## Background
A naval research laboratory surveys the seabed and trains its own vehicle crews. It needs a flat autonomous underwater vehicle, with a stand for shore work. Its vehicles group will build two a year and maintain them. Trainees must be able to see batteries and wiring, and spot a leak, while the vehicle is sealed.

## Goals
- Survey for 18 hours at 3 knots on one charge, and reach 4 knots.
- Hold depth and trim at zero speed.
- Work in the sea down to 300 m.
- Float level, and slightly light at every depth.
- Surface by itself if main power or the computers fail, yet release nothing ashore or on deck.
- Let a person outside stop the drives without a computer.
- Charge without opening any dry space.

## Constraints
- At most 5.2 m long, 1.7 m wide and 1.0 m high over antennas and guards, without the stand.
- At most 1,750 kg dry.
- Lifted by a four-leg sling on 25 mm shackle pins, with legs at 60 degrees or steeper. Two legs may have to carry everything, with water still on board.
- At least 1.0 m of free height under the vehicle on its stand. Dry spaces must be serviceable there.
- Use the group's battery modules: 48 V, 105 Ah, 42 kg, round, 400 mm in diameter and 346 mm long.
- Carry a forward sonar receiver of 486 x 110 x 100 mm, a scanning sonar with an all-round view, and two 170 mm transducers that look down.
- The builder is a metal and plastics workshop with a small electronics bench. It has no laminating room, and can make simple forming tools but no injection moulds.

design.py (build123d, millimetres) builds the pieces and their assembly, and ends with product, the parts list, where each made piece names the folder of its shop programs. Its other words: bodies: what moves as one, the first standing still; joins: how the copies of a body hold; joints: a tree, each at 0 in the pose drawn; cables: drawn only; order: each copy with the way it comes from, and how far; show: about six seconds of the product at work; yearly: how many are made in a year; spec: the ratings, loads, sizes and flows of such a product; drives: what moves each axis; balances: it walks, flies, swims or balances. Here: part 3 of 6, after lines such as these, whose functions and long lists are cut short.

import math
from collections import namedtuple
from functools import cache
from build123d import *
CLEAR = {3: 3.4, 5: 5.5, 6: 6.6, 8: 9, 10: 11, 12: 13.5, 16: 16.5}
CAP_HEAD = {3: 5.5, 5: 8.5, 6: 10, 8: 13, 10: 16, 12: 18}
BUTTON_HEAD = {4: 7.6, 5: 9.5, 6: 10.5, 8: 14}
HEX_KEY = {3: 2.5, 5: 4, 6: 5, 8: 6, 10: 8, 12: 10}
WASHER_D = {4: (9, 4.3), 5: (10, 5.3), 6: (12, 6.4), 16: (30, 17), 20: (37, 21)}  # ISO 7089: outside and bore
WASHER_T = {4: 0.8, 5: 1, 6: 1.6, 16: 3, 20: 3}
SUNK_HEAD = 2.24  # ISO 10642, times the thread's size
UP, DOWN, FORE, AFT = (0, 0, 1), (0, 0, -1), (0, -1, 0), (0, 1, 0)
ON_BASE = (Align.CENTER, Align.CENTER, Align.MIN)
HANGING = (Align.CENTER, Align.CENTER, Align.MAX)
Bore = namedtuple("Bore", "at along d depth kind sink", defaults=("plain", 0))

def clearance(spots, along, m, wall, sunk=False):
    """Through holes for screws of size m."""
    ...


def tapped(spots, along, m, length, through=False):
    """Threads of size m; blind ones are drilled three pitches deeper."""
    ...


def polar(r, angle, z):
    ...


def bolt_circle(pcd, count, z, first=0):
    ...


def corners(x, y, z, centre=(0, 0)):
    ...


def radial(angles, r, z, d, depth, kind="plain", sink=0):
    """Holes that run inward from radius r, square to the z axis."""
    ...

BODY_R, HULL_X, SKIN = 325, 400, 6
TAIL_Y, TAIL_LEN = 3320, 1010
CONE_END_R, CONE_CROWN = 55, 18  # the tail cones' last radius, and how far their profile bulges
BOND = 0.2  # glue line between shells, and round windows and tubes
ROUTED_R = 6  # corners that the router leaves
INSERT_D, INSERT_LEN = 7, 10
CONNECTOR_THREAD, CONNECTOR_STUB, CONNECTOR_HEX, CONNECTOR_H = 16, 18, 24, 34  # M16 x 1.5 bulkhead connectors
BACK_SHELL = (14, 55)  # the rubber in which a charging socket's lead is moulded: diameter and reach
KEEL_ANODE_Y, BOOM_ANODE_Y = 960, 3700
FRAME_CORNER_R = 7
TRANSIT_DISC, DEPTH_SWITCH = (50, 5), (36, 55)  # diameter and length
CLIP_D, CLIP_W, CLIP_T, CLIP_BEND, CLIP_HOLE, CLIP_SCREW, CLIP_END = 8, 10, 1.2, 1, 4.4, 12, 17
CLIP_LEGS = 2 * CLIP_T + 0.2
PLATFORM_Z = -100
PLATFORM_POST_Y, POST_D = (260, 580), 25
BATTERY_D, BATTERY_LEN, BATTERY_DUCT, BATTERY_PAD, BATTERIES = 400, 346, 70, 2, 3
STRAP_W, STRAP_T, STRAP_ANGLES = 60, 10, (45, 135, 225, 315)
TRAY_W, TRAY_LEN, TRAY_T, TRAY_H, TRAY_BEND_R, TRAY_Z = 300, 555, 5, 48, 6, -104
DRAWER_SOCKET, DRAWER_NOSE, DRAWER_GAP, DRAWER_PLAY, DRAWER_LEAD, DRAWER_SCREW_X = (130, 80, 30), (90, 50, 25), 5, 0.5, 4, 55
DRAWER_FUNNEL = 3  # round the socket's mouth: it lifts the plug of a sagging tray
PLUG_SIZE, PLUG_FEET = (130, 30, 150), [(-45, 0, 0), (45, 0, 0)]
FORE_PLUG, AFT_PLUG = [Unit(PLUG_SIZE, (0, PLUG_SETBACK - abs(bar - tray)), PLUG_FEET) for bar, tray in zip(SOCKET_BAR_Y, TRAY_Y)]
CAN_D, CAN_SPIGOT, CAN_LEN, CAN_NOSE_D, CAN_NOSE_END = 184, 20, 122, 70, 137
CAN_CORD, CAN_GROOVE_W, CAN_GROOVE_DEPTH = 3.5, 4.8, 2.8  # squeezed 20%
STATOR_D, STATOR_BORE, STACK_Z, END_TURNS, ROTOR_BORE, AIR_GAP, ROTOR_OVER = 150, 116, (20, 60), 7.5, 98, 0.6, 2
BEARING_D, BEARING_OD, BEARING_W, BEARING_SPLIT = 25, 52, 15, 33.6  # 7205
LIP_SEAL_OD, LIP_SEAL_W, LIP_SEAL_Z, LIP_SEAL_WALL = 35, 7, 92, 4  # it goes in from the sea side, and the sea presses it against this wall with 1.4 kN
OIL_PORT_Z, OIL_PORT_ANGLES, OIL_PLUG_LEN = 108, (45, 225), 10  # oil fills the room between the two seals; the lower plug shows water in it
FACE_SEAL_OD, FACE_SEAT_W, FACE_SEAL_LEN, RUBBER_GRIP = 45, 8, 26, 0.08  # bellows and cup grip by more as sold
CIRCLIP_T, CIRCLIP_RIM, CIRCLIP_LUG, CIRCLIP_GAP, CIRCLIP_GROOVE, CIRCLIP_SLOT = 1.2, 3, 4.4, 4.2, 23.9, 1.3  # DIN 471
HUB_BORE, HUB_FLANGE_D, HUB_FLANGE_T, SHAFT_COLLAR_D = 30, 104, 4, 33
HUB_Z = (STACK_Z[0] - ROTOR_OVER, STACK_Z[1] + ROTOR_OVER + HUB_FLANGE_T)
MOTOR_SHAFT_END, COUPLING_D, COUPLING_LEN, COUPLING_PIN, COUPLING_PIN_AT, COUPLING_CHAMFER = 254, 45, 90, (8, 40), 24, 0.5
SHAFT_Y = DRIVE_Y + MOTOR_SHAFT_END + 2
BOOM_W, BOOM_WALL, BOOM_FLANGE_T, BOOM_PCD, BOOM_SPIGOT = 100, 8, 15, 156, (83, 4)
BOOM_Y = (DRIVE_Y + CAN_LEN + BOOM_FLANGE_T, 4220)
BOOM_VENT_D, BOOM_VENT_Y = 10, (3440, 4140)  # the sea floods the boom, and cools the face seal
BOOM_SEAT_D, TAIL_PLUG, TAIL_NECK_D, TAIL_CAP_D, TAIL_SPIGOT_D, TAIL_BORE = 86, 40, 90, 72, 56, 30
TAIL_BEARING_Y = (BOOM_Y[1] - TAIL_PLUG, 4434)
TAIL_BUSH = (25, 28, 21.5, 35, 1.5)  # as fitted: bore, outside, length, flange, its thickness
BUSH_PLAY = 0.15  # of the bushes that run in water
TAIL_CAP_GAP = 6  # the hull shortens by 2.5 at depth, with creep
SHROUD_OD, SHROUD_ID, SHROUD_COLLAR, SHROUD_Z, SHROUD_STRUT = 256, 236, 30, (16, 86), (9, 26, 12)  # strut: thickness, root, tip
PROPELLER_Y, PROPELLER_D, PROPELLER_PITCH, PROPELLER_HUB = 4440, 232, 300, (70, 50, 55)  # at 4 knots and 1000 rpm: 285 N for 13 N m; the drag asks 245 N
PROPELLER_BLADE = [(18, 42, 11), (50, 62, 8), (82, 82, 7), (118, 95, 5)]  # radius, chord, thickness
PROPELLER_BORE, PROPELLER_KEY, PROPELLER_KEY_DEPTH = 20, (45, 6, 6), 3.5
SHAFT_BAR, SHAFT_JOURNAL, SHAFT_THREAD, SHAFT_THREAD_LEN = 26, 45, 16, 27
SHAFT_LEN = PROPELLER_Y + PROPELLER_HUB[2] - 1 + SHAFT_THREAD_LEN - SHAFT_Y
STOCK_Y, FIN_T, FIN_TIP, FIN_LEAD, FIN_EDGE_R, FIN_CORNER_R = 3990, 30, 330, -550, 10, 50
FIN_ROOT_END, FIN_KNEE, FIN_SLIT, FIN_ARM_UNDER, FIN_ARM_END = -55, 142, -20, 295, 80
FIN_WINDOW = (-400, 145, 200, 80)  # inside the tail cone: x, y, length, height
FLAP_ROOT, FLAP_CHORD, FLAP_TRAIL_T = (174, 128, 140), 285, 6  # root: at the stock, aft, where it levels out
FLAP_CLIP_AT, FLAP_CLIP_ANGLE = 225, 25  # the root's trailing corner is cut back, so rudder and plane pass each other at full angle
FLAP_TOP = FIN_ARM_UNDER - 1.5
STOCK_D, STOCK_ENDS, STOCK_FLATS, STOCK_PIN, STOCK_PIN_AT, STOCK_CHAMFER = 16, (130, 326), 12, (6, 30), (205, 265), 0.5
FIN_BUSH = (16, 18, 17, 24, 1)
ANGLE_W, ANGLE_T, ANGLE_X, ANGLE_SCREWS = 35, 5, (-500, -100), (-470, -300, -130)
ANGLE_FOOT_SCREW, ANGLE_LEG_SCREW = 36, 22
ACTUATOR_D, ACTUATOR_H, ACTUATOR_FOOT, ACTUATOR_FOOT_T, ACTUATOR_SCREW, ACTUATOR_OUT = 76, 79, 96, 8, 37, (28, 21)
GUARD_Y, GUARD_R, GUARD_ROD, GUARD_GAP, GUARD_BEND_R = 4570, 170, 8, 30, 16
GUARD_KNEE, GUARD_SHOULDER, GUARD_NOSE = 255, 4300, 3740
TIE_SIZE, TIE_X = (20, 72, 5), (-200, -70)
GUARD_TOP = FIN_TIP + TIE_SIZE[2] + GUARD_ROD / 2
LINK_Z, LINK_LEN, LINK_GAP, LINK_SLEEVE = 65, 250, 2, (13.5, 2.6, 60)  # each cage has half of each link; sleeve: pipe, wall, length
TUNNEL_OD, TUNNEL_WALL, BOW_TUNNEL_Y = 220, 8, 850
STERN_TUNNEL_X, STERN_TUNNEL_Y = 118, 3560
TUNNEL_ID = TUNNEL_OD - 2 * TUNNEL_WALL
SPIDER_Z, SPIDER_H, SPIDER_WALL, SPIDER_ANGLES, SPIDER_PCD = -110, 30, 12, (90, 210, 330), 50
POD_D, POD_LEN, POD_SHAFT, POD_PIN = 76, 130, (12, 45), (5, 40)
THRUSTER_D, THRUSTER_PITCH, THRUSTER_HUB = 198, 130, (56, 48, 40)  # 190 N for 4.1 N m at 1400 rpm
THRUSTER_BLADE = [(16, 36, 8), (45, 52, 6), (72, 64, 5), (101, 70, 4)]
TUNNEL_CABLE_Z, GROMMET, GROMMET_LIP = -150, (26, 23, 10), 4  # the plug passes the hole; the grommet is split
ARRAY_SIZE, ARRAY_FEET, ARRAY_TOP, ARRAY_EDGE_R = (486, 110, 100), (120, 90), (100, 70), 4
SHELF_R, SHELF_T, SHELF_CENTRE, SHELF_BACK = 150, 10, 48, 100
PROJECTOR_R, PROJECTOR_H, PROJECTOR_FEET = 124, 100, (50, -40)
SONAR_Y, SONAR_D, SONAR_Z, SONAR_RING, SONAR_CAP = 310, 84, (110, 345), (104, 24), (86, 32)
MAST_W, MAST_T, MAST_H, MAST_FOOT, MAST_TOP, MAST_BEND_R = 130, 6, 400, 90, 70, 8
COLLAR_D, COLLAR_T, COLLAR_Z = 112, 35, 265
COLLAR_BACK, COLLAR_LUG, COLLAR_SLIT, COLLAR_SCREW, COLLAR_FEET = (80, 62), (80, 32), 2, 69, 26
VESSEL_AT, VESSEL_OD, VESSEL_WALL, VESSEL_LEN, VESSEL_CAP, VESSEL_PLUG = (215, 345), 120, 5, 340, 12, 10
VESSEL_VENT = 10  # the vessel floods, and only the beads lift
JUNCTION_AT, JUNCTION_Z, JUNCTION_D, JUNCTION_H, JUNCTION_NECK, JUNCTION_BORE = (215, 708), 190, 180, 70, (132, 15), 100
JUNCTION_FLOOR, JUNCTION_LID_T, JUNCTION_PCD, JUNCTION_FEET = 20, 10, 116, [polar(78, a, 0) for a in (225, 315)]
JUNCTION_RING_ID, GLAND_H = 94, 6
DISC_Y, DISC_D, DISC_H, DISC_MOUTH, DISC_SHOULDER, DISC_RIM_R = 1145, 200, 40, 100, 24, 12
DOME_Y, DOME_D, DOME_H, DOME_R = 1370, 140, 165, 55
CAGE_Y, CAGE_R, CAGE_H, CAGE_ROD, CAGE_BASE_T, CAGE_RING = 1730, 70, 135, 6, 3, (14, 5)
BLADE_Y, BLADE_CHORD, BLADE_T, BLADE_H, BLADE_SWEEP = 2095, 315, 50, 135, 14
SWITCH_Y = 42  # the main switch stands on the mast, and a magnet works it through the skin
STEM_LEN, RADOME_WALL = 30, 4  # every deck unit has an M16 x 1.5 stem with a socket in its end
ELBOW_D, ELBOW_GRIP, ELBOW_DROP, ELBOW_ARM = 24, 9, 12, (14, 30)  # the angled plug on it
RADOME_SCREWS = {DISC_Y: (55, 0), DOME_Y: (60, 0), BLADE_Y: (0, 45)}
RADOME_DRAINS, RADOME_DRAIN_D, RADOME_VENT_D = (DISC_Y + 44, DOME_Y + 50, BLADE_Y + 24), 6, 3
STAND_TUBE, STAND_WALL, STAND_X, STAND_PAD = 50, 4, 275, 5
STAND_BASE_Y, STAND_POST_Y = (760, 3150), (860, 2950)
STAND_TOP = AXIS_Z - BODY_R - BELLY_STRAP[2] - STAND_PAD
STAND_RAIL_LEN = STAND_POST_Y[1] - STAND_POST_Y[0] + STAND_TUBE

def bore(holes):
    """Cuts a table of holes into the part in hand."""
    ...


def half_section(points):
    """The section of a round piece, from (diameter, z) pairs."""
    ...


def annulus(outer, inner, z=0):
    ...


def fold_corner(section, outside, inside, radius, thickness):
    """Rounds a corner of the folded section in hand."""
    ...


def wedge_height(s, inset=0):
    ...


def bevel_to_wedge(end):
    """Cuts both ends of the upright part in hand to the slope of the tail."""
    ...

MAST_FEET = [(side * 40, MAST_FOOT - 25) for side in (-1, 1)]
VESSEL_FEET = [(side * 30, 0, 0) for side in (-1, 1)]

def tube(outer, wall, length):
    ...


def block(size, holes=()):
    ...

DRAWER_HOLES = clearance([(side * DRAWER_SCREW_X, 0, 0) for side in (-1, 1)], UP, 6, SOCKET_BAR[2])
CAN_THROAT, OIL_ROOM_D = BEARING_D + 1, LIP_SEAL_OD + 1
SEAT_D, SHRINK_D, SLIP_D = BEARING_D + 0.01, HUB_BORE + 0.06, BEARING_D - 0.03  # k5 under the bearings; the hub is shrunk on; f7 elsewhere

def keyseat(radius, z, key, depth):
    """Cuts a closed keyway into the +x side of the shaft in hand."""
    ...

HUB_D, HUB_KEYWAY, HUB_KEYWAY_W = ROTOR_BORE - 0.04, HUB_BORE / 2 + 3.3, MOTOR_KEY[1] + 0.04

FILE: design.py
HUB_OUTSIDE = [(HUB_D - 2, HUB_Z[0]), (HUB_D, HUB_Z[0] + 1), (HUB_D, HUB_Z[1] - HUB_FLANGE_T), (HUB_FLANGE_D, HUB_Z[1] - HUB_FLANGE_T), (HUB_FLANGE_D, HUB_Z[1])]
HUB_INSIDE = [(HUB_BORE + 1, HUB_Z[0]), (HUB_BORE, HUB_Z[0] + 0.5), (HUB_BORE, HUB_Z[1])]


def make_rotor_hub():
    with BuildPart() as hub:
        revolve(half_section([*HUB_OUTSIDE, *reversed(HUB_INSIDE)]), Axis.Z)
        Box(HUB_KEYWAY, HUB_KEYWAY_W, 2 * HUB_Z[1] + 2, align=(Align.MIN, Align.CENTER, Align.CENTER), mode=Mode.SUBTRACT)
    return hub.part


COUPLING_HOLES = [hole for side in (-1, 1) for hole in radial([90], COUPLING_D / 2, side * COUPLING_PIN_AT, COUPLING_PIN[0], COUPLING_D)]


def make_coupling():
    """A muff; two spring pins carry torque and thrust."""
    with BuildPart() as coupling:
        Cylinder(COUPLING_D / 2, COUPLING_LEN)
        Hole(BEARING_D / 2)
        chamfer(coupling.edges().filter_by(GeomType.CIRCLE), COUPLING_CHAMFER)
        bore(COUPLING_HOLES)
    return coupling.part


SHAFT_SHOULDER = PROPELLER_Y - WASHER_T[PROPELLER_BORE] - SHAFT_Y
SHAFT_THREAD_Z = SHAFT_LEN - SHAFT_THREAD_LEN
JOURNAL_D, PROPELLER_SEAT_D = TAIL_BUSH[0] - BUSH_PLAY, PROPELLER_BORE - 0.1
SHAFT_FORE = [(SLIP_D - 2, 0), (SLIP_D, 1), (SLIP_D, SHAFT_JOURNAL + 3), (SHAFT_BAR, SHAFT_JOURNAL + 4)]
SHAFT_AFT = [(SHAFT_THREAD - 2.4, SHAFT_LEN), (SHAFT_THREAD, SHAFT_LEN - 1.2), (SHAFT_THREAD, SHAFT_THREAD_Z), (PROPELLER_SEAT_D - 1, SHAFT_THREAD_Z), (PROPELLER_SEAT_D, SHAFT_THREAD_Z - 0.5), (PROPELLER_SEAT_D, SHAFT_SHOULDER),
             (JOURNAL_D - 1, SHAFT_SHOULDER), (JOURNAL_D, SHAFT_SHOULDER - 0.5), (JOURNAL_D, SHAFT_SHOULDER - SHAFT_JOURNAL), (SHAFT_BAR, SHAFT_SHOULDER - SHAFT_JOURNAL - 1)]
SHAFT_RELIEF = (13.8, 3)  # diameter and width, behind the M16 x 1.5 thread
PROPELLER_KEY_Z = PROPELLER_Y - SHAFT_Y + PROPELLER_HUB[2] / 2
SHAFT_HOLES = radial([90], BEARING_D / 2, COUPLING_PIN_AT - 1, COUPLING_PIN[0], BEARING_D)


def make_propeller_shaft():
    with BuildPart() as shaft:
        revolve(half_section([(0, 0), *SHAFT_FORE, *reversed(SHAFT_AFT), (0, SHAFT_LEN)]), Axis.Z)
        extrude(annulus(SHAFT_THREAD + 1, SHAFT_RELIEF[0], SHAFT_THREAD_Z), amount=SHAFT_RELIEF[1], mode=Mode.SUBTRACT)
        keyseat(PROPELLER_BORE / 2, PROPELLER_KEY_Z, PROPELLER_KEY, PROPELLER_KEY_DEPTH)
        bore(SHAFT_HOLES)
    return shaft.part


BOOM_FLANGE_BORE = CAN_NOSE_D + 0.1
BOOM_FLANGE_HOLES = clearance(bolt_circle(BOOM_PCD, 4, BOOM_FLANGE_T), DOWN, 10, BOOM_FLANGE_T)


def make_boom_flange():
    """Its spigot centres the boom for welding; face and register are then cut true to the boom."""
    with BuildPart() as flange:
        extrude(annulus(CAN_D, BOOM_FLANGE_BORE), amount=BOOM_FLANGE_T)
        extrude(annulus(BOOM_SPIGOT[0], BOOM_FLANGE_BORE, BOOM_FLANGE_T), amount=BOOM_SPIGOT[1])
        bore(BOOM_FLANGE_HOLES)
    return flange.part


FIN_ANGLES = (0, 90, 180)  # about the boom, from the top through outboard


def round_boom(spots, m, angles=FIN_ANGLES):
    """Threads through the boom's top wall at (x, y), repeated on the faces at these angles."""
    return [hole for angle in angles for hole in tapped([tuple(Vector(x, y, BOOM_W / 2).rotate(Axis.Y, angle)) for x, y in spots], tuple(Vector(DOWN).rotate(Axis.Y, angle)), m, BOOM_WALL, through=True)]


TAIL_SCREW_Y, BOOM_SEAT_LEN = BOOM_Y[1] - TAIL_PLUG / 2, TAIL_PLUG + 2
BOOM_FACES = (*FIN_ANGLES, 270)
BOOM_PLUG_HOLES = [Bore(hole.at, hole.along, CLEAR[6], BOOM_WALL, "plain", SUNK_HEAD * 6) for hole in round_boom([(0, TAIL_SCREW_Y)], 6, BOOM_FACES)]
BOOM_VENTS = [Bore(hole.at, hole.along, BOOM_VENT_D, BOOM_WALL) for hole in round_boom([(0, y) for y in BOOM_VENT_Y], 6, BOOM_FACES)]
BOOM_ANODE = round_boom([(0, BOOM_ANODE_Y)], 8, BOOM_FACES[-1:])
BOOM_HOLES = (round_boom([(ANGLE_FOOT_SCREW, STOCK_Y + x) for x in ANGLE_SCREWS], 6) + BOOM_PLUG_HOLES + BOOM_VENTS + BOOM_ANODE
              + round_boom([spot[:2] for spot in corners(ACTUATOR_SCREW, ACTUATOR_SCREW, 0, (0, STOCK_Y))], 6))


def make_boom():
    """Stern tube and backbone of a tail: fins, actuators and tail bearing are screwed to it."""
    with BuildPart() as boom:
        with BuildSketch(Plane.XZ.offset(-BOOM_Y[0])):
            Rectangle(BOOM_W, BOOM_W)
            Rectangle(BOOM_W - 2 * BOOM_WALL, BOOM_W - 2 * BOOM_WALL, mode=Mode.SUBTRACT)
        extrude(amount=BOOM_Y[0] - BOOM_Y[1])
        with BuildSketch(Plane.XZ.offset(-BOOM_Y[1])):
            Circle(BOOM_SEAT_D / 2)
        extrude(amount=BOOM_SEAT_LEN, mode=Mode.SUBTRACT)
        bore(BOOM_HOLES)
    return boom.part


TAIL_PLUG_D = BOOM_SEAT_D - 0.1
TAIL_BEARING_LEN = TAIL_BEARING_Y[1] - TAIL_BEARING_Y[0]
TAIL_CAP_Z = TAIL_Y + TAIL_LEN + TAIL_CAP_GAP - TAIL_BEARING_Y[0]
TAIL_BEARING_FORE = [(TAIL_PLUG_D - 2, 0), (TAIL_PLUG_D, 1), (TAIL_PLUG_D, TAIL_PLUG), (TAIL_NECK_D, TAIL_PLUG), (TAIL_NECK_D, TAIL_CAP_Z), (2 * CONE_END_R, TAIL_CAP_Z), (2 * CONE_END_R, TAIL_CAP_Z + 2)]
TAIL_BEARING_AFT = [(TAIL_SPIGOT_D - 2, TAIL_BEARING_LEN), (TAIL_SPIGOT_D, TAIL_BEARING_LEN - 1), (TAIL_SPIGOT_D, TAIL_BEARING_LEN - SHROUD_COLLAR), (TAIL_CAP_D, TAIL_BEARING_LEN - SHROUD_COLLAR), (2 * CONE_END_R, TAIL_CAP_Z + 2)]
TAIL_SEAT_Z = TAIL_BEARING_LEN - 26
TAIL_BEARING_SEAT = [(TAIL_BUSH[1] + 1, TAIL_BEARING_LEN), (TAIL_BUSH[1], TAIL_BEARING_LEN - 0.5), (TAIL_BUSH[1], TAIL_SEAT_Z)]
SHROUD_SCREW_Z, SHROUD_SCREW_ANGLES = 8, (0, 180)
TAIL_BEARING_HOLES = (radial((0, 90, 180, 270), TAIL_PLUG_D / 2, TAIL_PLUG / 2, 6, 16, "blind")
                      + radial(SHROUD_SCREW_ANGLES, TAIL_SPIGOT_D / 2, TAIL_BEARING_LEN - SHROUD_COLLAR + SHROUD_SCREW_Z, 5, 9, "blind"))


def make_tail_bearing():
    with BuildPart() as housing:
        revolve(half_section([*TAIL_BEARING_FORE[:-1], *reversed(TAIL_BEARING_AFT), *TAIL_BEARING_SEAT, (TAIL_BORE, TAIL_SEAT_Z), (TAIL_BORE, 0)]), Axis.Z)
        bore(TAIL_BEARING_HOLES)
    return housing.part


SHROUD_HOLES = radial(SHROUD_SCREW_ANGLES, TAIL_CAP_D / 2, SHROUD_SCREW_Z, CLEAR[5], 9)


def make_shroud():
    """The ring round a propeller, on four struts."""
    (front, back), (thickness, root, tip) = SHROUD_Z, SHROUD_STRUT
    inner, outer = TAIL_CAP_D / 2 - 2, SHROUD_ID / 2 + 4
    with BuildPart() as strut:
        with BuildSketch(Plane.XZ):
            Polygon((inner, SHROUD_COLLAR - root), (outer, SHROUD_COLLAR - tip), (outer, SHROUD_COLLAR), (inner, SHROUD_COLLAR), align=None)
        extrude(amount=thickness / 2, both=True)
    with BuildPart() as shroud:
        with BuildSketch(Plane.XZ) as section:
            Polygon((SHROUD_ID / 2, front), (SHROUD_OD / 2 + 2, front), (SHROUD_OD / 2 - 4, back), (SHROUD_ID / 2, back), align=None)
            fillet(section.vertices().group_by(Axis.Y)[0], 4.5)
            fillet(section.vertices().group_by(Axis.Y)[-1], 2)
        revolve(axis=Axis.Z)
        extrude(annulus(TAIL_CAP_D, TAIL_SPIGOT_D + 0.3), amount=SHROUD_COLLAR)
        with PolarLocations(0, 4, 45):
            add(strut.part)
        bore(SHROUD_HOLES)
    return shroud.part


def screw_propeller(diameter, pitch, hub, sections, hand):
    """Four blades of constant pitch, which push equally both ways, on a tapered hub."""
    with BuildPart() as blade:
        for radius, chord, thickness in sections:
            slope = hand * math.degrees(math.atan2(pitch, 2 * math.pi * max(radius, hub[0] / 2)))
            with BuildSketch(Plane.YZ.offset(radius)):
                with Locations((0, hub[2] / 2)):
                    Ellipse(chord / 2, thickness / 2, rotation=slope)
        loft()
        Cylinder(diameter / 2, 3 * hub[2], rotation=(0, 0, 180), mode=Mode.INTERSECT)
    with BuildPart() as propeller:
        Cone(hub[0] / 2, hub[1] / 2, hub[2], rotation=(0, 0, 45), align=ON_BASE)
        with PolarLocations(0, 4):
            add(blade.part)
    return propeller.part


def main_propeller(hand):
    with BuildPart() as propeller:
        add(screw_propeller(PROPELLER_D, PROPELLER_PITCH, PROPELLER_HUB, PROPELLER_BLADE, hand))
        Hole(PROPELLER_BORE / 2 + 0.05)
        Box(PROPELLER_BORE / 2 + 2.8, PROPELLER_KEY[1] + 0.1, 3 * PROPELLER_HUB[2], align=(Align.MIN, Align.CENTER, Align.CENTER), mode=Mode.SUBTRACT)
    return propeller.part


def make_right_propeller():
    return main_propeller(1)


def make_left_propeller():
    return main_propeller(-1)


# ================================================================ fins and guards
def fin_outline():
    root = BOOM_W / 2
    with BuildSketch() as outline:
        Polygon((FIN_LEAD, root), (FIN_ROOT_END, root), (FIN_ROOT_END, FIN_KNEE), (FIN_SLIT, FIN_KNEE), (FIN_SLIT, FIN_ARM_UNDER),
                (FIN_ARM_END, FIN_ARM_UNDER), (FIN_ARM_END, FIN_TIP), (FIN_LEAD, FIN_TIP), align=None)
        fillet([v for v in outline.vertices() if (v.X, v.Y) == (FIN_LEAD, FIN_TIP)], FIN_CORNER_R)
        fillet([v for v in outline.vertices() if (v.X, v.Y) in ((FIN_ROOT_END, FIN_KNEE), (FIN_SLIT, FIN_ARM_UNDER))], FRAME_CORNER_R)
        with Locations(FIN_WINDOW[:2]):
            SlotOverall(*FIN_WINDOW[2:], mode=Mode.SUBTRACT)
    return outline.sketch


def fin_rounded_edges(edges):
    """Leading edge and tip."""
    return [e for e in edges if all(v.X < FIN_LEAD + 0.1 or v.Y > FIN_TIP - 0.1 for v in e.vertices()) and e.length > FIN_T + 1]


FIN_HOLES = [Bore((0, FIN_TIP, 0), FORE, FIN_BUSH[1], FIN_TIP - FIN_ARM_UNDER, "ream"), *tapped([(x, FIN_TIP, 0) for x in TIE_X], FORE, 6, 18),
             *tapped([(x, BOOM_W / 2 + ANGLE_LEG_SCREW, FIN_T / 2) for x in ANGLE_SCREWS], DOWN, 6, FIN_T, through=True)]


def make_fin():
    """Its arm carries the outer bearing of the stock."""
    with BuildPart() as fin:
        extrude(fin_outline(), amount=FIN_T / 2, both=True)
        fillet(fin_rounded_edges(fin.edges()), FIN_EDGE_R)
        bore(FIN_HOLES)
    return fin.part


ANGLE_FOOT_HOLES = clearance([(x, ANGLE_T, ANGLE_FOOT_SCREW - FIN_T / 2) for x in ANGLE_SCREWS], FORE, 6, ANGLE_T)
ANGLE_LEG_HOLES = clearance([(x, ANGLE_LEG_SCREW, ANGLE_T) for x in ANGLE_SCREWS], DOWN, 6, ANGLE_T)


def make_fin_angle():
    with BuildPart() as angle:
        with BuildSketch(Plane.YZ.offset(ANGLE_X[0])):
            Polygon((0, 0), (ANGLE_W, 0), (ANGLE_W, ANGLE_T), (ANGLE_T, ANGLE_T), (ANGLE_T, ANGLE_W), (0, ANGLE_W), align=None)
        extrude(amount=ANGLE_X[1] - ANGLE_X[0])
        bore(ANGLE_FOOT_HOLES + ANGLE_LEG_HOLES)
    return angle.part


FLAP_PIN_HOLES = [Bore((0, y, FIN_T / 2), DOWN, STOCK_PIN[0], FIN_T) for y in STOCK_PIN_AT]


def make_flap():
    """Rudder or stern plane. At 4 knots and full angle it asks 18 N m, which two spring pins bring in."""
    with BuildPart() as flap:
        with BuildSketch(Plane.XZ.offset(-FLAP_TOP)):
            with BuildLine():
                nose = CenterArc((0, 0), FIN_T / 2, 90, 180)
                trail = CenterArc((FLAP_CHORD - FLAP_TRAIL_T / 2, 0), FLAP_TRAIL_T / 2, -90, 180)
                Line(nose @ 1, trail @ 0)
                Line(trail @ 1, nose @ 0)
            make_face()
        extrude(amount=FLAP_TOP - FLAP_ROOT[1], dir=FORE)
        with BuildSketch():
            Polygon((-FIN_T, 0), (FLAP_ROOT[2], 0), (FLAP_ROOT[2], FLAP_ROOT[1]), (0, FLAP_ROOT[0]), (-FIN_T, FLAP_ROOT[0]), align=None)
        extrude(amount=FIN_T, both=True, mode=Mode.SUBTRACT)  # clears the tail cone
        split(bisect_by=Plane((FLAP_CLIP_AT, FLAP_ROOT[1], 0), z_dir=polar(1, 90 + FLAP_CLIP_ANGLE, 0)))
        bore([Bore((0, FLAP_TOP, 0), FORE, STOCK_D + 0.3, FLAP_TOP - FLAP_ROOT[1]), *FLAP_PIN_HOLES])
    return flap.part


STOCK_RUN_D, STOCK_TANG_T, STOCK_TANG = STOCK_D - BUSH_PLAY, STOCK_FLATS - 0.1, BOOM_W / 2 + ACTUATOR_H + ACTUATOR_OUT[1] + 1
STOCK_HOLES = [hole for z in STOCK_PIN_AT for hole in radial([0], STOCK_D / 2, z, STOCK_PIN[0], STOCK_D)]


def make_stock():
    """Two flats at its root sit in the actuator's output."""
    with BuildPart() as stock:
        with Locations((0, 0, STOCK_ENDS[0])):
            Cylinder(STOCK_RUN_D / 2, STOCK_ENDS[1] - STOCK_ENDS[0], align=ON_BASE)
        chamfer(stock.edges().filter_by(GeomType.CIRCLE), STOCK_CHAMFER)
        with Locations(*[(side * (STOCK_TANG_T + STOCK_D) / 2, 0, STOCK_TANG) for side in (-1, 1)]):
            Box(STOCK_D, 2 * STOCK_D, STOCK_TANG, align=HANGING, mode=Mode.SUBTRACT)
        bore(STOCK_HOLES)
    return stock.part


def hoop(radius, rod):
    with BuildPart() as ring:
        Torus(radius, rod / 2)
    return ring.part


def rod(diameter, length):
    with BuildPart() as part:
        Cylinder(diameter / 2, length, align=ON_BASE)
    return part.part


def make_guard_ring():
    return hoop(GUARD_R, GUARD_ROD)


GUARD_PATH = [(GUARD_Y - GUARD_ROD - STOCK_Y, GUARD_R - 14), (GUARD_Y - GUARD_ROD - STOCK_Y, GUARD_KNEE), (GUARD_SHOULDER - STOCK_Y, GUARD_TOP), (GUARD_NOSE - STOCK_Y, GUARD_TOP)]


def make_guard_rod():
    with BuildPart() as part:
        with BuildLine() as path:
            FilletPolyline(*GUARD_PATH, radius=GUARD_BEND_R)
        with BuildSketch(Plane((*GUARD_PATH[0], 0), z_dir=AFT)):
            Circle(GUARD_ROD / 2)
        sweep(path=path.line)
    return part.part

def make_guard_link():
    return rod(GUARD_ROD, LINK_LEN)


def make_link_sleeve():
    return tube(*LINK_SLEEVE)


def make_guard_tie():
    with BuildPart() as tie:
        with BuildSketch():
            RectangleRounded(*TIE_SIZE[:2], 2)
            Circle(CLEAR[6] / 2, mode=Mode.SUBTRACT)
        extrude(amount=TIE_SIZE[2])
    return tie.part


# ================================================================ upright thrusters
SPIDER_SCREWS = radial(SPIDER_ANGLES, TUNNEL_OD / 2, SPIDER_Z + SPIDER_H / 2, CLEAR[6], TUNNEL_WALL)
TUNNEL_CABLE_HOLE = radial([270], TUNNEL_OD / 2, TUNNEL_CABLE_Z, GROMMET[1], TUNNEL_WALL + 1)
TUNNEL_HOLES = SPIDER_SCREWS + TUNNEL_CABLE_HOLE
STERN_TUNNEL_END = wedge_height(STERN_TUNNEL_Y - TAIL_Y)


def make_bow_tunnel():
    with BuildPart() as tunnel:
        extrude(annulus(TUNNEL_OD, TUNNEL_ID), amount=BODY_R, both=True)
        bore(TUNNEL_HOLES)
    return tunnel.part


def make_stern_tunnel():
    """Both ends are cut to the slope of the tail."""
    with BuildPart() as tunnel:
        extrude(annulus(TUNNEL_OD, TUNNEL_ID), amount=BODY_R, both=True)
        bevel_to_wedge(STERN_TUNNEL_END)
        bore(TUNNEL_HOLES)
    return tunnel.part


SPIDER_OD, SPIDER_FLOOR = TUNNEL_ID - 2 * WASHER_T[6] - 0.4, 12  # three shims, picked to suit the tube, centre it
SPIDER_POD_HOLES = clearance(bolt_circle(SPIDER_PCD, 3, SPIDER_H - SPIDER_FLOOR, 90), UP, 5, SPIDER_FLOOR)
SPIDER_INSERTS = radial(SPIDER_ANGLES, SPIDER_OD / 2, SPIDER_H / 2, INSERT_D, INSERT_LEN + 3)


def make_spider():
    """Holds a thruster's pod in the middle of its tunnel."""
    with BuildPart() as spider:
        extrude(annulus(SPIDER_OD, SPIDER_OD - SPIDER_WALL), amount=SPIDER_H)
        with BuildSketch():
            with PolarLocations(POD_D / 2 - 4, len(SPIDER_ANGLES), SPIDER_ANGLES[0]):
                Rectangle((SPIDER_OD - POD_D) / 2 + 1, 14, align=(Align.MIN, Align.CENTER))
            add(annulus(POD_D, POD_D - 12))
        extrude(amount=SPIDER_H)
        extrude(annulus(POD_D, 24, SPIDER_H), amount=-SPIDER_FLOOR)
        bore(SPIDER_POD_HOLES + SPIDER_INSERTS)
    return spider.part


THRUSTER_WAIST = (THRUSTER_HUB[0] + THRUSTER_HUB[1]) / 2
THRUSTER_PIN_HOLES = radial([45], THRUSTER_WAIST / 2, THRUSTER_HUB[2] / 2, POD_PIN[0], THRUSTER_WAIST + 1)


def make_thruster_propeller():
    with BuildPart() as propeller:
        add(screw_propeller(THRUSTER_D, THRUSTER_PITCH, THRUSTER_HUB, THRUSTER_BLADE, 1))
        Hole(POD_SHAFT[0] / 2 + 0.05)
        bore(THRUSTER_PIN_HOLES)
    return propeller.part


# ================================================================ sensor mounts and deck fittings
SHELF_ARRAY_HOLES = clearance([(side * ARRAY_TOP[0], ARRAY_TOP[1], SHELF_T) for side in (-1, 1)], DOWN, 8, SHELF_T)
SHELF_PROJECTOR_HOLES = clearance([(side * PROJECTOR_FEET[0], PROJECTOR_FEET[1], 0) for side in (-1, 1)], UP, 8, SHELF_T)


def make_sonar_shelf():
    with BuildPart() as shelf:
        with BuildSketch():
            with Locations((0, SHELF_CENTRE)):
                Circle(SHELF_R)
            with Locations((0, SHELF_BACK)):
                Rectangle(2 * SHELF_R, SHELF_R, align=(Align.CENTER, Align.MIN), mode=Mode.SUBTRACT)
        extrude(amount=SHELF_T)
        bore(SHELF_ARRAY_HOLES + SHELF_PROJECTOR_HOLES)
    return shelf.part


MAST_FOOT_HOLES = clearance([(x, y, MAST_T) for x, y in MAST_FEET], DOWN, 8, MAST_T)
MAST_COLLAR_HOLES = clearance([(side * COLLAR_FEET, MAST_T, COLLAR_Z - PLATFORM_Z) for side in (-1, 1)], FORE, 6, MAST_T)
MAST_SWITCH_HOLE = clearance([(0, SWITCH_Y, MAST_H - MAST_T)], UP, 16, MAST_T)
MAST_WINDOW = (70, 190, 190, 8)  # width, height, its middle above the platform, corners


def make_sonar_mast():
    with BuildPart() as mast:
        with BuildSketch(Plane.YZ) as section:
            under = MAST_H - MAST_T
            Polygon((0, 0), (MAST_FOOT, 0), (MAST_FOOT, MAST_T), (MAST_T, MAST_T), (MAST_T, under), (MAST_TOP, under), (MAST_TOP, MAST_H), (0, MAST_H), align=None)
            fold_corner(section, (0, 0), (MAST_T, MAST_T), MAST_BEND_R, MAST_T)
            fold_corner(section, (0, MAST_H), (MAST_T, under), MAST_BEND_R, MAST_T)
        extrude(amount=MAST_W / 2, both=True)
        with BuildSketch(Plane.XZ):
            with Locations((0, MAST_WINDOW[2])):
                RectangleRounded(*MAST_WINDOW[:2], MAST_WINDOW[3])
        extrude(amount=-MAST_T, mode=Mode.SUBTRACT)
        bore(MAST_FOOT_HOLES + MAST_COLLAR_HOLES + MAST_SWITCH_HOLE)
    return mast.part


COLLAR_JAW = (COLLAR_LUG[1] - COLLAR_SLIT) / 2
COLLAR_CLAMP_HOLES = clearance([(COLLAR_SCREW, -COLLAR_LUG[1] / 2, 0)], AFT, 6, COLLAR_JAW)
COLLAR_HOLES = (COLLAR_CLAMP_HOLES + tapped([(COLLAR_SCREW, COLLAR_LUG[1] / 2, 0)], FORE, 6, COLLAR_JAW, through=True)
                + tapped([(side * COLLAR_FEET, COLLAR_BACK[1], 0) for side in (-1, 1)], FORE, 6, 16))


def sonar_collar_outline():
    with BuildSketch() as outline:
        Circle(COLLAR_D / 2)
        Rectangle(*COLLAR_BACK, align=(Align.CENTER, Align.MIN))
        Rectangle(*COLLAR_LUG, align=(Align.MIN, Align.CENTER))
        fillet([v for v in outline.vertices() if abs(v.Y) > 1 and abs(math.hypot(v.X, v.Y) - COLLAR_D / 2) < 0.1], FRAME_CORNER_R)
        Circle(SONAR_D / 2, mode=Mode.SUBTRACT)
    return outline.sketch


def make_sonar_collar():
    """Slit on one side; a screw across the slit draws it shut."""
    with BuildPart() as collar:
        extrude(sonar_collar_outline(), amount=COLLAR_T / 2, both=True)
        Box(COLLAR_D, COLLAR_SLIT, COLLAR_T, align=(Align.MIN, Align.CENTER, Align.CENTER), mode=Mode.SUBTRACT)
        bore(COLLAR_HOLES)
    return collar.part


def make_vessel_tube():
    return tube(VESSEL_OD, VESSEL_WALL, VESSEL_LEN)


VESSEL_PLUG_D = VESSEL_OD - 2 * VESSEL_WALL - BOND
VESSEL_CAP_OUTSIDE = [(VESSEL_PLUG_D - 2, VESSEL_CAP + VESSEL_PLUG), (VESSEL_PLUG_D, VESSEL_CAP + VESSEL_PLUG - 1), (VESSEL_PLUG_D, VESSEL_CAP), (VESSEL_OD, VESSEL_CAP), (VESSEL_OD, 0)]
VESSEL_VENT_HOLE = [Bore((0, 0, 0), UP, VESSEL_VENT, VESSEL_CAP + VESSEL_PLUG)]
VESSEL_BASE_HOLES = tapped(VESSEL_FEET, UP, 6, 14)


def make_vessel_cap():
    with BuildPart() as cap:
        revolve(half_section([(0, VESSEL_CAP + VESSEL_PLUG), *VESSEL_CAP_OUTSIDE, (0, 0)]), Axis.Z)
        bore(VESSEL_VENT_HOLE)
    return cap.part


def make_vessel_base():
    with BuildPart() as base:
        add(make_vessel_cap())
        bore(VESSEL_BASE_HOLES)
    return base.part


JUNCTION_SHOULDER = JUNCTION_H - JUNCTION_NECK[1]
JUNCTION_OUTSIDE = [(JUNCTION_NECK[0], JUNCTION_H), (JUNCTION_NECK[0], JUNCTION_SHOULDER), (JUNCTION_D - 8, JUNCTION_SHOULDER), (JUNCTION_D, JUNCTION_SHOULDER - 4), (JUNCTION_D, 0)]
JUNCTION_INSIDE = [(JUNCTION_BORE + 2, JUNCTION_H), (JUNCTION_BORE, JUNCTION_H - 1), (JUNCTION_BORE, JUNCTION_FLOOR)]
JUNCTION_FOOT_HOLES = clearance([(x, y, JUNCTION_SHOULDER) for x, y, _ in JUNCTION_FEET], DOWN, 8, JUNCTION_SHOULDER)
JUNCTION_PORTS = tapped([(0, 0, 0), *bolt_circle(68, 5, 0)[1:]], UP, CONNECTOR_THREAD, JUNCTION_FLOOR, through=True)
JUNCTION_HOLES = JUNCTION_FOOT_HOLES + JUNCTION_PORTS + tapped(bolt_circle(JUNCTION_PCD, 4, JUNCTION_H), DOWN, 5, 14)


def make_junction_pot():
    """The dry, pressure-proof box in which the leads of the nose meet."""
    with BuildPart() as pot:
        revolve(half_section([*JUNCTION_OUTSIDE, (0, 0), (0, JUNCTION_FLOOR), *reversed(JUNCTION_INSIDE)]), Axis.Z)
        bore(JUNCTION_HOLES)
    return pot.part


LID_PLUG_D, LID_PLUG = JUNCTION_BORE - 0.1, 12
LID_OUTSIDE = [(LID_PLUG_D - 2, -LID_PLUG), (LID_PLUG_D, 1 - LID_PLUG), (LID_PLUG_D, 0), (JUNCTION_NECK[0], 0), (JUNCTION_NECK[0], JUNCTION_LID_T)]
LID_SCREW_HOLES = clearance(bolt_circle(JUNCTION_PCD, 4, JUNCTION_LID_T), DOWN, 5, JUNCTION_LID_T, sunk=True)
LID_PORTS = tapped(bolt_circle(60, 3, JUNCTION_LID_T, 45), DOWN, CONNECTOR_THREAD, JUNCTION_LID_T + LID_PLUG, through=True)


def make_junction_lid():
    with BuildPart() as lid:
        revolve(half_section([(0, -LID_PLUG), *LID_OUTSIDE, (0, JUNCTION_LID_T)]), Axis.Z)
        extrude(annulus(JUNCTION_BORE, JUNCTION_BORE - 2 * CAN_GROOVE_DEPTH, -LID_PLUG / 2), amount=CAN_GROOVE_W / 2, both=True, mode=Mode.SUBTRACT)
        bore(LID_SCREW_HOLES + LID_PORTS)
    return lid.part


JUNCTION_POST_LEN = JUNCTION_Z - PLATFORM_Z
JUNCTION_POST_HOLES = tapped([(0, 0, 0)], UP, 8, 20) + tapped([(0, 0, JUNCTION_POST_LEN)], DOWN, 8, 20)


def make_junction_post():
    with BuildPart() as post:
        Cylinder(POST_D / 2, JUNCTION_POST_LEN, align=ON_BASE)
        bore(JUNCTION_POST_HOLES)
    return post.part


RADOME_BOSS_D, RADOME_PILOT, RADOME_PILOT_DEPTH = 18, 3.7, 16  # for 4.8 tapping screws


def radome_fittings(y, height, top):
    """Adds the two bosses that a radome is screwed down by, and the hole that lets its air out."""
    x, dy = RADOME_SCREWS[y]
    with Locations((-x, -dy, 0), (x, dy, 0)):
        Cylinder(RADOME_BOSS_D / 2, height, align=ON_BASE)
        Cylinder(RADOME_PILOT / 2, RADOME_PILOT_DEPTH, align=ON_BASE, mode=Mode.SUBTRACT)
    bore([Bore((0, 0, top), DOWN, RADOME_VENT_D, RADOME_WALL)])


def make_disc_radome():
    """Over the satellite antenna."""
    with BuildPart() as radome:
        for inset, mode in ((0, Mode.ADD), (RADOME_WALL, Mode.SUBTRACT)):
            r = DISC_D / 2 - inset
            with BuildSketch(Plane.XZ) as section:
                with BuildLine():
                    crown = ThreePointArc((r, DISC_SHOULDER - inset), (0, DISC_H - inset), (-r, DISC_SHOULDER - inset))
                    Polyline(crown @ 1, (-r, inset), (r, inset), crown @ 0)
                make_face()
                fillet(section.vertices(), DISC_RIM_R - inset)
                if inset:
                    Rectangle(DISC_MOUTH / 2, DISC_H / 2, align=(Align.MIN, Align.MIN))
                Rectangle(DISC_D, DISC_H + 1, align=(Align.MIN, Align.MIN), mode=Mode.INTERSECT)
            revolve(axis=Axis.Z, mode=mode)
        radome_fittings(DISC_Y, DISC_H - 7, DISC_H)
    return radome.part


def make_dome_radome():
    """Floods freely round the acoustic modem's transducer."""
    with BuildPart() as radome:
        for inset, mode in ((0, Mode.ADD), (RADOME_WALL, Mode.SUBTRACT)):
            with BuildSketch(Plane.XZ) as section:
                Rectangle(DOME_D / 2 - inset, DOME_H - inset, align=(Align.MIN, Align.MIN))
                fillet(section.vertices().group_by(Axis.Y)[-1].sort_by(Axis.X)[-1], DOME_R - inset)
            revolve(axis=Axis.Z, mode=mode)
        radome_fittings(DOME_Y, RADOME_PILOT_DEPTH + 4, DOME_H)
    return radome.part


def foil(z, lead, trail, thickness):
    """A symmetric foil in plan, from y = lead to y = trail."""
    chord = trail - lead
    with BuildSketch(Plane.XY.offset(z)) as section:
        with BuildLine():
            side = Bezier((0, lead), (0.62 * thickness, lead), (0.7 * thickness, lead + 0.45 * chord), (1.5, trail))
            mirror(side, Plane.YZ)
            Line((-1.5, trail), (1.5, trail))
        make_face()
    return section.sketch


def make_blade_radome():
    """Round the radio antenna."""
    lead, trail = -BLADE_CHORD / 2, BLADE_CHORD / 2
    with BuildPart() as radome:
        loft([foil(0, lead, trail, BLADE_T), foil(BLADE_H, lead + BLADE_SWEEP, trail - 4, BLADE_T - 8)])
        with BuildSketch():
            SlotOverall(70, BLADE_T - 22, rotation=90)
        extrude(amount=BLADE_H - RADOME_WALL, mode=Mode.SUBTRACT)
        radome_fittings(BLADE_Y, RADOME_PILOT_DEPTH + 4, BLADE_H)
    return radome.part


CAGE_LEG_LEN = CAGE_H - CAGE_RING[1] - CAGE_BASE_T


def make_cage_ring():
    return tube(2 * CAGE_R + CAGE_RING[0], *CAGE_RING)


def make_cage_leg():
    return rod(CAGE_ROD, CAGE_LEG_LEN)


def make_cage_base():
    with BuildPart() as base:
        extrude(annulus(2 * CAGE_R + 20, CLEAR[16]), amount=CAGE_BASE_T)
    return base.part


# ================================================================ stand
def stand_tube(length):
    with BuildPart() as part:
        with BuildSketch():
            RectangleRounded(STAND_TUBE, STAND_TUBE, STAND_WALL + 1)
            RectangleRounded(STAND_TUBE - 2 * STAND_WALL, STAND_TUBE - 2 * STAND_WALL, 1, mode=Mode.SUBTRACT)
        extrude(amount=length)
    return part.part


STAND_LENGTHS = {"base rail": STAND_BASE_Y[1] - STAND_BASE_Y[0], "top rail": STAND_RAIL_LEN, "cross tube": 2 * STAND_X - STAND_TUBE, "post": STAND_TOP - 2 * STAND_TUBE}


def make_stand_base_rail():
    return stand_tube(STAND_LENGTHS["base rail"])


def make_stand_top_rail():
    return stand_tube(STAND_LENGTHS["top rail"])


def make_stand_cross_tube():
    return stand_tube(STAND_LENGTHS["cross tube"])


def make_stand_post():
    return stand_tube(STAND_LENGTHS["post"])


STAND_PAD_SIZE = (STAND_TUBE - 10, STAND_RAIL_LEN, STAND_PAD)


def make_stand_pad():
    return block(STAND_PAD_SIZE)


# ================================================================ bought parts
def hexagon(across_flats, z=0):
    with BuildSketch(Plane.XY.offset(z)) as section:
        RegularPolygon(across_flats / 2, 6, major_radius=False)
    return section.sketch


def headed_screw(m, length, head, top, key):
    with BuildPart() as screw:
        revolve(half_section([(0, -length), (0.8 * m, -length), (m, 0.1 * m - length), *head, (0, top)]), Axis.Z)
        extrude(hexagon(key, top), amount=-0.4 * m, mode=Mode.SUBTRACT)
    return screw.part


@cache
def make_cap_screw(m, length):
    return headed_screw(m, length, [(m, 0), (CAP_HEAD[m], 0), (CAP_HEAD[m], m)], m, HEX_KEY[m])


@cache
def make_sunk_screw(m, length):
    return headed_screw(m, length, [(m, -(SUNK_HEAD - 1) * m / 2), (SUNK_HEAD * m, 0)], 0, 0.6 * m)


@cache
def make_button_screw(m, length):
    head = BUTTON_HEAD[m]
    return headed_screw(m, length, [(m, 0), (head, 0), (head, 0.1 * m), (0.8 * head, 0.36 * m), (0.48 * head, 0.55 * m)], 0.55 * m, 0.6 * m)


def make_set_screw(m, length):
    return headed_screw(m, length, [(m, 0)], 0, m / 2)


def make_tapping_screw(d, length):
    with BuildPart() as screw:
        revolve(half_section([(0, -length), (d, d - length), (d, 0), (9.5, 0), (9.5, 2), (6, 3.7), (0, 3.7)]), Axis.Z)
    return screw.part


def make_nut(m, across_flats, height, collar=0):
    with BuildPart() as nut:
        extrude(hexagon(across_flats), amount=height)
        if collar:
            Cylinder(0.45 * across_flats, height + collar, align=ON_BASE)
        Hole(m / 2)
    return nut.part


def make_ring(outer, inner, height):
    return tube(outer, (outer - inner) / 2, height)


def make_washer(m):
    return make_ring(*WASHER_D[m], WASHER_T[m])


def make_spring_pin(size):
    """As driven in, about its middle."""
    d, length = size
    with BuildPart() as pin:
        Cylinder(d / 2, length)
        chamfer(pin.edges().filter_by(GeomType.CIRCLE), 0.1 * d)
        Hole(0.3 * d)
        Box(0.12 * d, d, length, align=(Align.CENTER, Align.MAX, Align.CENTER), mode=Mode.SUBTRACT)
    return pin.part


def make_dowel(size):
    d, length = size
    with BuildPart() as pin:
        Cylinder(d / 2, length, align=ON_BASE)
        chamfer(pin.edges().filter_by(GeomType.CIRCLE), 0.1 * d)
    return pin.part


def make_circlip():
    inner = CIRCLIP_GROOVE / 2
    with BuildPart() as ring:
        with BuildSketch():
            with Locations((0, 0.2 * CIRCLIP_RIM)):
                Circle(inner + 0.8 * CIRCLIP_RIM)
            Rectangle(3 * CIRCLIP_GAP, inner + CIRCLIP_LUG, align=(Align.CENTER, Align.MAX))
            Circle(inner + CIRCLIP_LUG, mode=Mode.INTERSECT)
            Circle(inner, mode=Mode.SUBTRACT)
            Rectangle(CIRCLIP_GAP, 2 * inner, align=(Align.CENTER, Align.MAX), mode=Mode.SUBTRACT)
        extrude(amount=CIRCLIP_T)
    return ring.part


CLIP_HOLES = [Bore((CLIP_SCREW, 0, CLIP_LEGS), DOWN, CLIP_HOLE, CLIP_LEGS)]


def make_cable_clip():
    """The cable runs along y, and the screw stands toward +x."""
    r, knee, upper = (CLIP_D + CLIP_T) / 2, CLIP_BEND + CLIP_T / 2, CLIP_LEGS - CLIP_T / 2
    fall = math.degrees(math.asin((r + CLIP_T / 2 - upper - knee) / (r + knee)))
    x = (r + knee) * math.cos(math.radians(fall))
    with BuildPart() as clip:
        with BuildLine(Plane.XZ) as path:
            Line((CLIP_END, CLIP_T / 2), (0, CLIP_T / 2))
            CenterArc((0, r + CLIP_T / 2), r, -90, -270 - fall)
            CenterArc((x, upper + knee), knee, 180 - fall, 90 + fall)
            Line((x, upper), (CLIP_END, upper))
        with BuildSketch(Plane((CLIP_END, 0, CLIP_T / 2), x_dir=AFT, z_dir=(-1, 0, 0))):
            Rectangle(CLIP_W, CLIP_T)
        sweep(path=path.line)
        bore(CLIP_HOLES)
    return clip.part


def make_grommet():
    flange, neck, hole = GROMMET
    far = -TUNNEL_WALL
    with BuildPart() as grommet:
        revolve(half_section([(hole, GROMMET_LIP), (flange, GROMMET_LIP), (flange, 0), (neck, 0), (neck, far), (flange, far), (flange, far - GROMMET_LIP), (hole, far - GROMMET_LIP)]), Axis.Z)
    return grommet.part


def make_bearing_ring(outer, inner, seat):
    """Both edges of its seat are broken."""
    with BuildPart() as ring:
        extrude(annulus(outer, inner), amount=BEARING_W)
        chamfer([edge for edge in ring.edges().filter_by(GeomType.CIRCLE) if abs(2 * edge.radius - seat) < 0.01], 0.6)
    return ring.part


def make_insert():
    with BuildPart() as insert:
        extrude(annulus(INSERT_D, 6), amount=-INSERT_LEN)
    return insert.part


def make_o_ring(bore_d, cord):
    return hoop((bore_d + cord) / 2, cord)


def make_key(size):
    with BuildPart() as key:
        with BuildSketch():
            SlotOverall(*size[:2])
        extrude(amount=size[2])
    return key.part


def make_bush(size):
    inner, outer, length, flange, lip = size
    with BuildPart() as bush:
        revolve(half_section([(inner, lip), (flange, lip), (flange, 0), (outer, 0), (outer, lip - length), (inner, lip - length)]), Axis.Z)
    return bush.part


def make_connector():
    """A bulkhead connector with its moulded plug on."""
    with BuildPart() as connector:
        extrude(hexagon(CONNECTOR_HEX), amount=10)
        revolve(half_section([(0, -CONNECTOR_STUB), (CONNECTOR_THREAD, -CONNECTOR_STUB), (CONNECTOR_THREAD, 0), (21, 0), (21, CONNECTOR_H - 8), (13, CONNECTOR_H), (0, CONNECTOR_H)]), Axis.Z)
    return connector.part


def make_charging_socket():
    with BuildPart() as socket:
        add(make_connector())
        Cylinder(BACK_SHELL[0] / 2, BACK_SHELL[1], align=HANGING)
    return socket.part


def make_depth_switch():
    with BuildPart() as switch:
        extrude(hexagon(DEPTH_SWITCH[0] + 2), amount=10)
        Cylinder(DEPTH_SWITCH[0] / 2, DEPTH_SWITCH[1], align=ON_BASE)
        Cylinder(CONNECTOR_THREAD / 2, CONNECTOR_STUB, align=HANGING)
    return switch.part


def make_elbow_plug():
    """Its sleeve screws onto a stem, whose end lies at the origin; the lead leaves toward +x."""
    with BuildPart() as plug:
        extrude(annulus(ELBOW_D, CONNECTOR_THREAD), amount=ELBOW_GRIP)
        Cylinder(ELBOW_D / 2, 2 * ELBOW_DROP, align=HANGING)
        with Locations(Plane.YZ.shift_origin((0, 0, -ELBOW_DROP))):
            Cylinder(ELBOW_ARM[0] / 2, ELBOW_ARM[1], align=ON_BASE)
    return plug.part


def make_oil_plug():
    with BuildPart() as plug:
        Cylinder(CONNECTOR_THREAD / 2, OIL_PLUG_LEN, align=HANGING)
        extrude(hexagon(8), amount=-5, mode=Mode.SUBTRACT)
    return plug.part


def make_gland():
    with BuildPart() as gland:
        extrude(hexagon(20), amount=GLAND_H)
        Cylinder(CONNECTOR_THREAD / 2, CONNECTOR_STUB, align=HANGING)
    return gland.part


def make_vent_plug():
    with BuildPart() as plug:
        revolve(half_section([(0, -12), (CONNECTOR_THREAD, -12), (CONNECTOR_THREAD, 0), (22, 0), (22, 5), (0, 5)]), Axis.Z)
        extrude(hexagon(8, 5), amount=-7, mode=Mode.SUBTRACT)
    return plug.part


BATTERY_HOLES = radial(STRAP_ANGLES, BATTERY_D / 2, BATTERY_LEN / 2, 8, 18, "blind")


def make_battery():
    """Its terminals lie in the duct along its axis."""
    with BuildPart() as battery:
        extrude(annulus(BATTERY_D, BATTERY_DUCT), amount=BATTERY_LEN)
        chamfer(battery.edges().filter_by(GeomType.CIRCLE), 4)
        bore(BATTERY_HOLES)
    return battery.part


def unit_feet(unit):
    return tapped(unit.feet, UP, 6, 12)


def make_case(unit, ribs=0):
    with BuildPart() as case:
        Box(*unit.size, align=ON_BASE)
        fillet(case.edges().filter_by(Axis.Z), 6)
        if ribs:
            with Locations((0, 0, unit.size[2])):
                with GridLocations(unit.size[0] / (ribs + 1), 1, ribs, 1):
                    Box(5, unit.size[1], 24, mode=Mode.SUBTRACT)
        bore(unit_feet(unit))
    return case.part


def make_drawer_plug():
    """Its nose floats, and finds the socket by its bevel."""
    with BuildPart() as plug:
        add(make_case(AFT_PLUG))
        with BuildSketch(Plane.XZ.offset(PLUG_SIZE[1] / 2)):
            with Locations((0, -TRAY_Z)):
                RectangleRounded(*DRAWER_NOSE[:2], ROUTED_R)
        extrude(amount=DRAWER_NOSE[2])
        chamfer(plug.faces().sort_by(Axis.Y)[0].edges(), DRAWER_LEAD)
    return plug.part


DRAWER_FEET = tapped([hole.at for hole in DRAWER_HOLES], UP, 6, 12)


def make_drawer_socket():
    with BuildPart() as socket:
        with BuildSketch():
            RectangleRounded(*DRAWER_SOCKET[:2], ROUTED_R)
        extrude(amount=DRAWER_SOCKET[2])
        with BuildSketch(Plane.XY.offset(DRAWER_SOCKET[2])):
            RectangleRounded(DRAWER_NOSE[0] + DRAWER_PLAY, DRAWER_NOSE[1] + DRAWER_PLAY, ROUTED_R)
        extrude(amount=-DRAWER_NOSE[2], mode=Mode.SUBTRACT)
        chamfer(socket.faces().sort_by(Axis.Z)[-1].inner_wires()[0].edges(), DRAWER_FUNNEL)
        bore(DRAWER_FEET)
    return socket.part


def make_stator():
    with BuildPart() as stator:
        extrude(annulus(STATOR_D, STATOR_BORE, STACK_Z[0]), amount=STACK_Z[1] - STACK_Z[0])
        extrude(annulus(STATOR_D - 6, STATOR_BORE + 3, STACK_Z[0] - END_TURNS), amount=STACK_Z[1] - STACK_Z[0] + 2 * END_TURNS)
    return stator.part


def make_rotor():
    with BuildPart() as rotor:
        extrude(annulus(STATOR_BORE - 2 * AIR_GAP, ROTOR_BORE, HUB_Z[0]), amount=HUB_Z[1] - HUB_Z[0] - HUB_FLANGE_T)
    return rotor.part


def make_lip_seal():
    """Its closed back lies at z = 0, on the dry side."""
    with BuildPart() as seal:
        revolve(half_section([(LIP_SEAL_OD, 0), (LIP_SEAL_OD, LIP_SEAL_W), (32, LIP_SEAL_W), (32, 2), (29, 2), (29, 6.5), (27.5, 6.5), (BEARING_D, 5), (CAN_THROAT, 0)]), Axis.Z)
    return seal.part


def make_face_seal():
    """The half that turns: carbon face, bellows and spring."""
    with BuildPart() as seal:
        revolve(half_section([(28, 0), (36, 0), (36, 3), (42, 3), (42, 9), (37, 10), (37, 19), (42, 20), (42, FACE_SEAL_LEN), (SLIP_D - RUBBER_GRIP, FACE_SEAL_LEN), (SLIP_D - RUBBER_GRIP, 12), (28, 10)]), Axis.Z)
    return seal.part


ACTUATOR_HOLES = clearance(corners(ACTUATOR_SCREW, ACTUATOR_SCREW, ACTUATOR_FOOT_T), DOWN, 6, ACTUATOR_FOOT_T)
ACTUATOR_GLAND = (-ACTUATOR_D / 2 - 14, 0, 38)
ACTUATOR_JOURNAL = 20


def make_actuator_case():
    with BuildPart() as case:
        with BuildSketch():
            RectangleRounded(ACTUATOR_FOOT, ACTUATOR_FOOT, 8)
        extrude(amount=ACTUATOR_FOOT_T)
        Cylinder(ACTUATOR_D / 2, ACTUATOR_H, align=ON_BASE)
        chamfer(case.edges().sort_by(Axis.Z)[-1], 3)
        with Locations(Plane(ACTUATOR_GLAND, z_dir=(1, 0, 0))):
            Cylinder(8, 18, align=ON_BASE)
        bore([*ACTUATOR_HOLES, Bore((0, 0, ACTUATOR_H), DOWN, ACTUATOR_OUT[0] + 0.05, ACTUATOR_JOURNAL - 0.4)])
    return case.part


def make_actuator_output():
    with BuildPart() as output:
        with Locations((0, 0, ACTUATOR_H - ACTUATOR_JOURNAL)):
            Cylinder(ACTUATOR_OUT[0] / 2, ACTUATOR_JOURNAL + ACTUATOR_OUT[1], align=ON_BASE)
        with BuildSketch(Plane.XY.offset(STOCK_ENDS[0] - BOOM_W / 2)):
            Circle(STOCK_D / 2)
            Rectangle(STOCK_FLATS, STOCK_D, mode=Mode.INTERSECT)
        extrude(amount=ACTUATOR_OUT[1], mode=Mode.SUBTRACT)
    return output.part


POD_HOLES = tapped(bolt_circle(SPIDER_PCD, 3, 0, 90), UP, 5, 12)
POD_JOURNAL, POD_GLAND = 40, 16


def make_thruster_pod():
    with BuildPart() as pod:
        revolve(half_section([(0, -POD_GLAND), (16, -POD_GLAND), (16, 0), (POD_D, 0), (POD_D, POD_LEN - 22), (THRUSTER_HUB[0], POD_LEN), (POD_SHAFT[0] + 0.05, POD_LEN),
                              (POD_SHAFT[0] + 0.05, POD_LEN - POD_JOURNAL - 0.1), (0, POD_LEN - POD_JOURNAL - 0.1)]), Axis.Z)
        bore(POD_HOLES)
    return pod.part


THRUSTER_GAP = 3
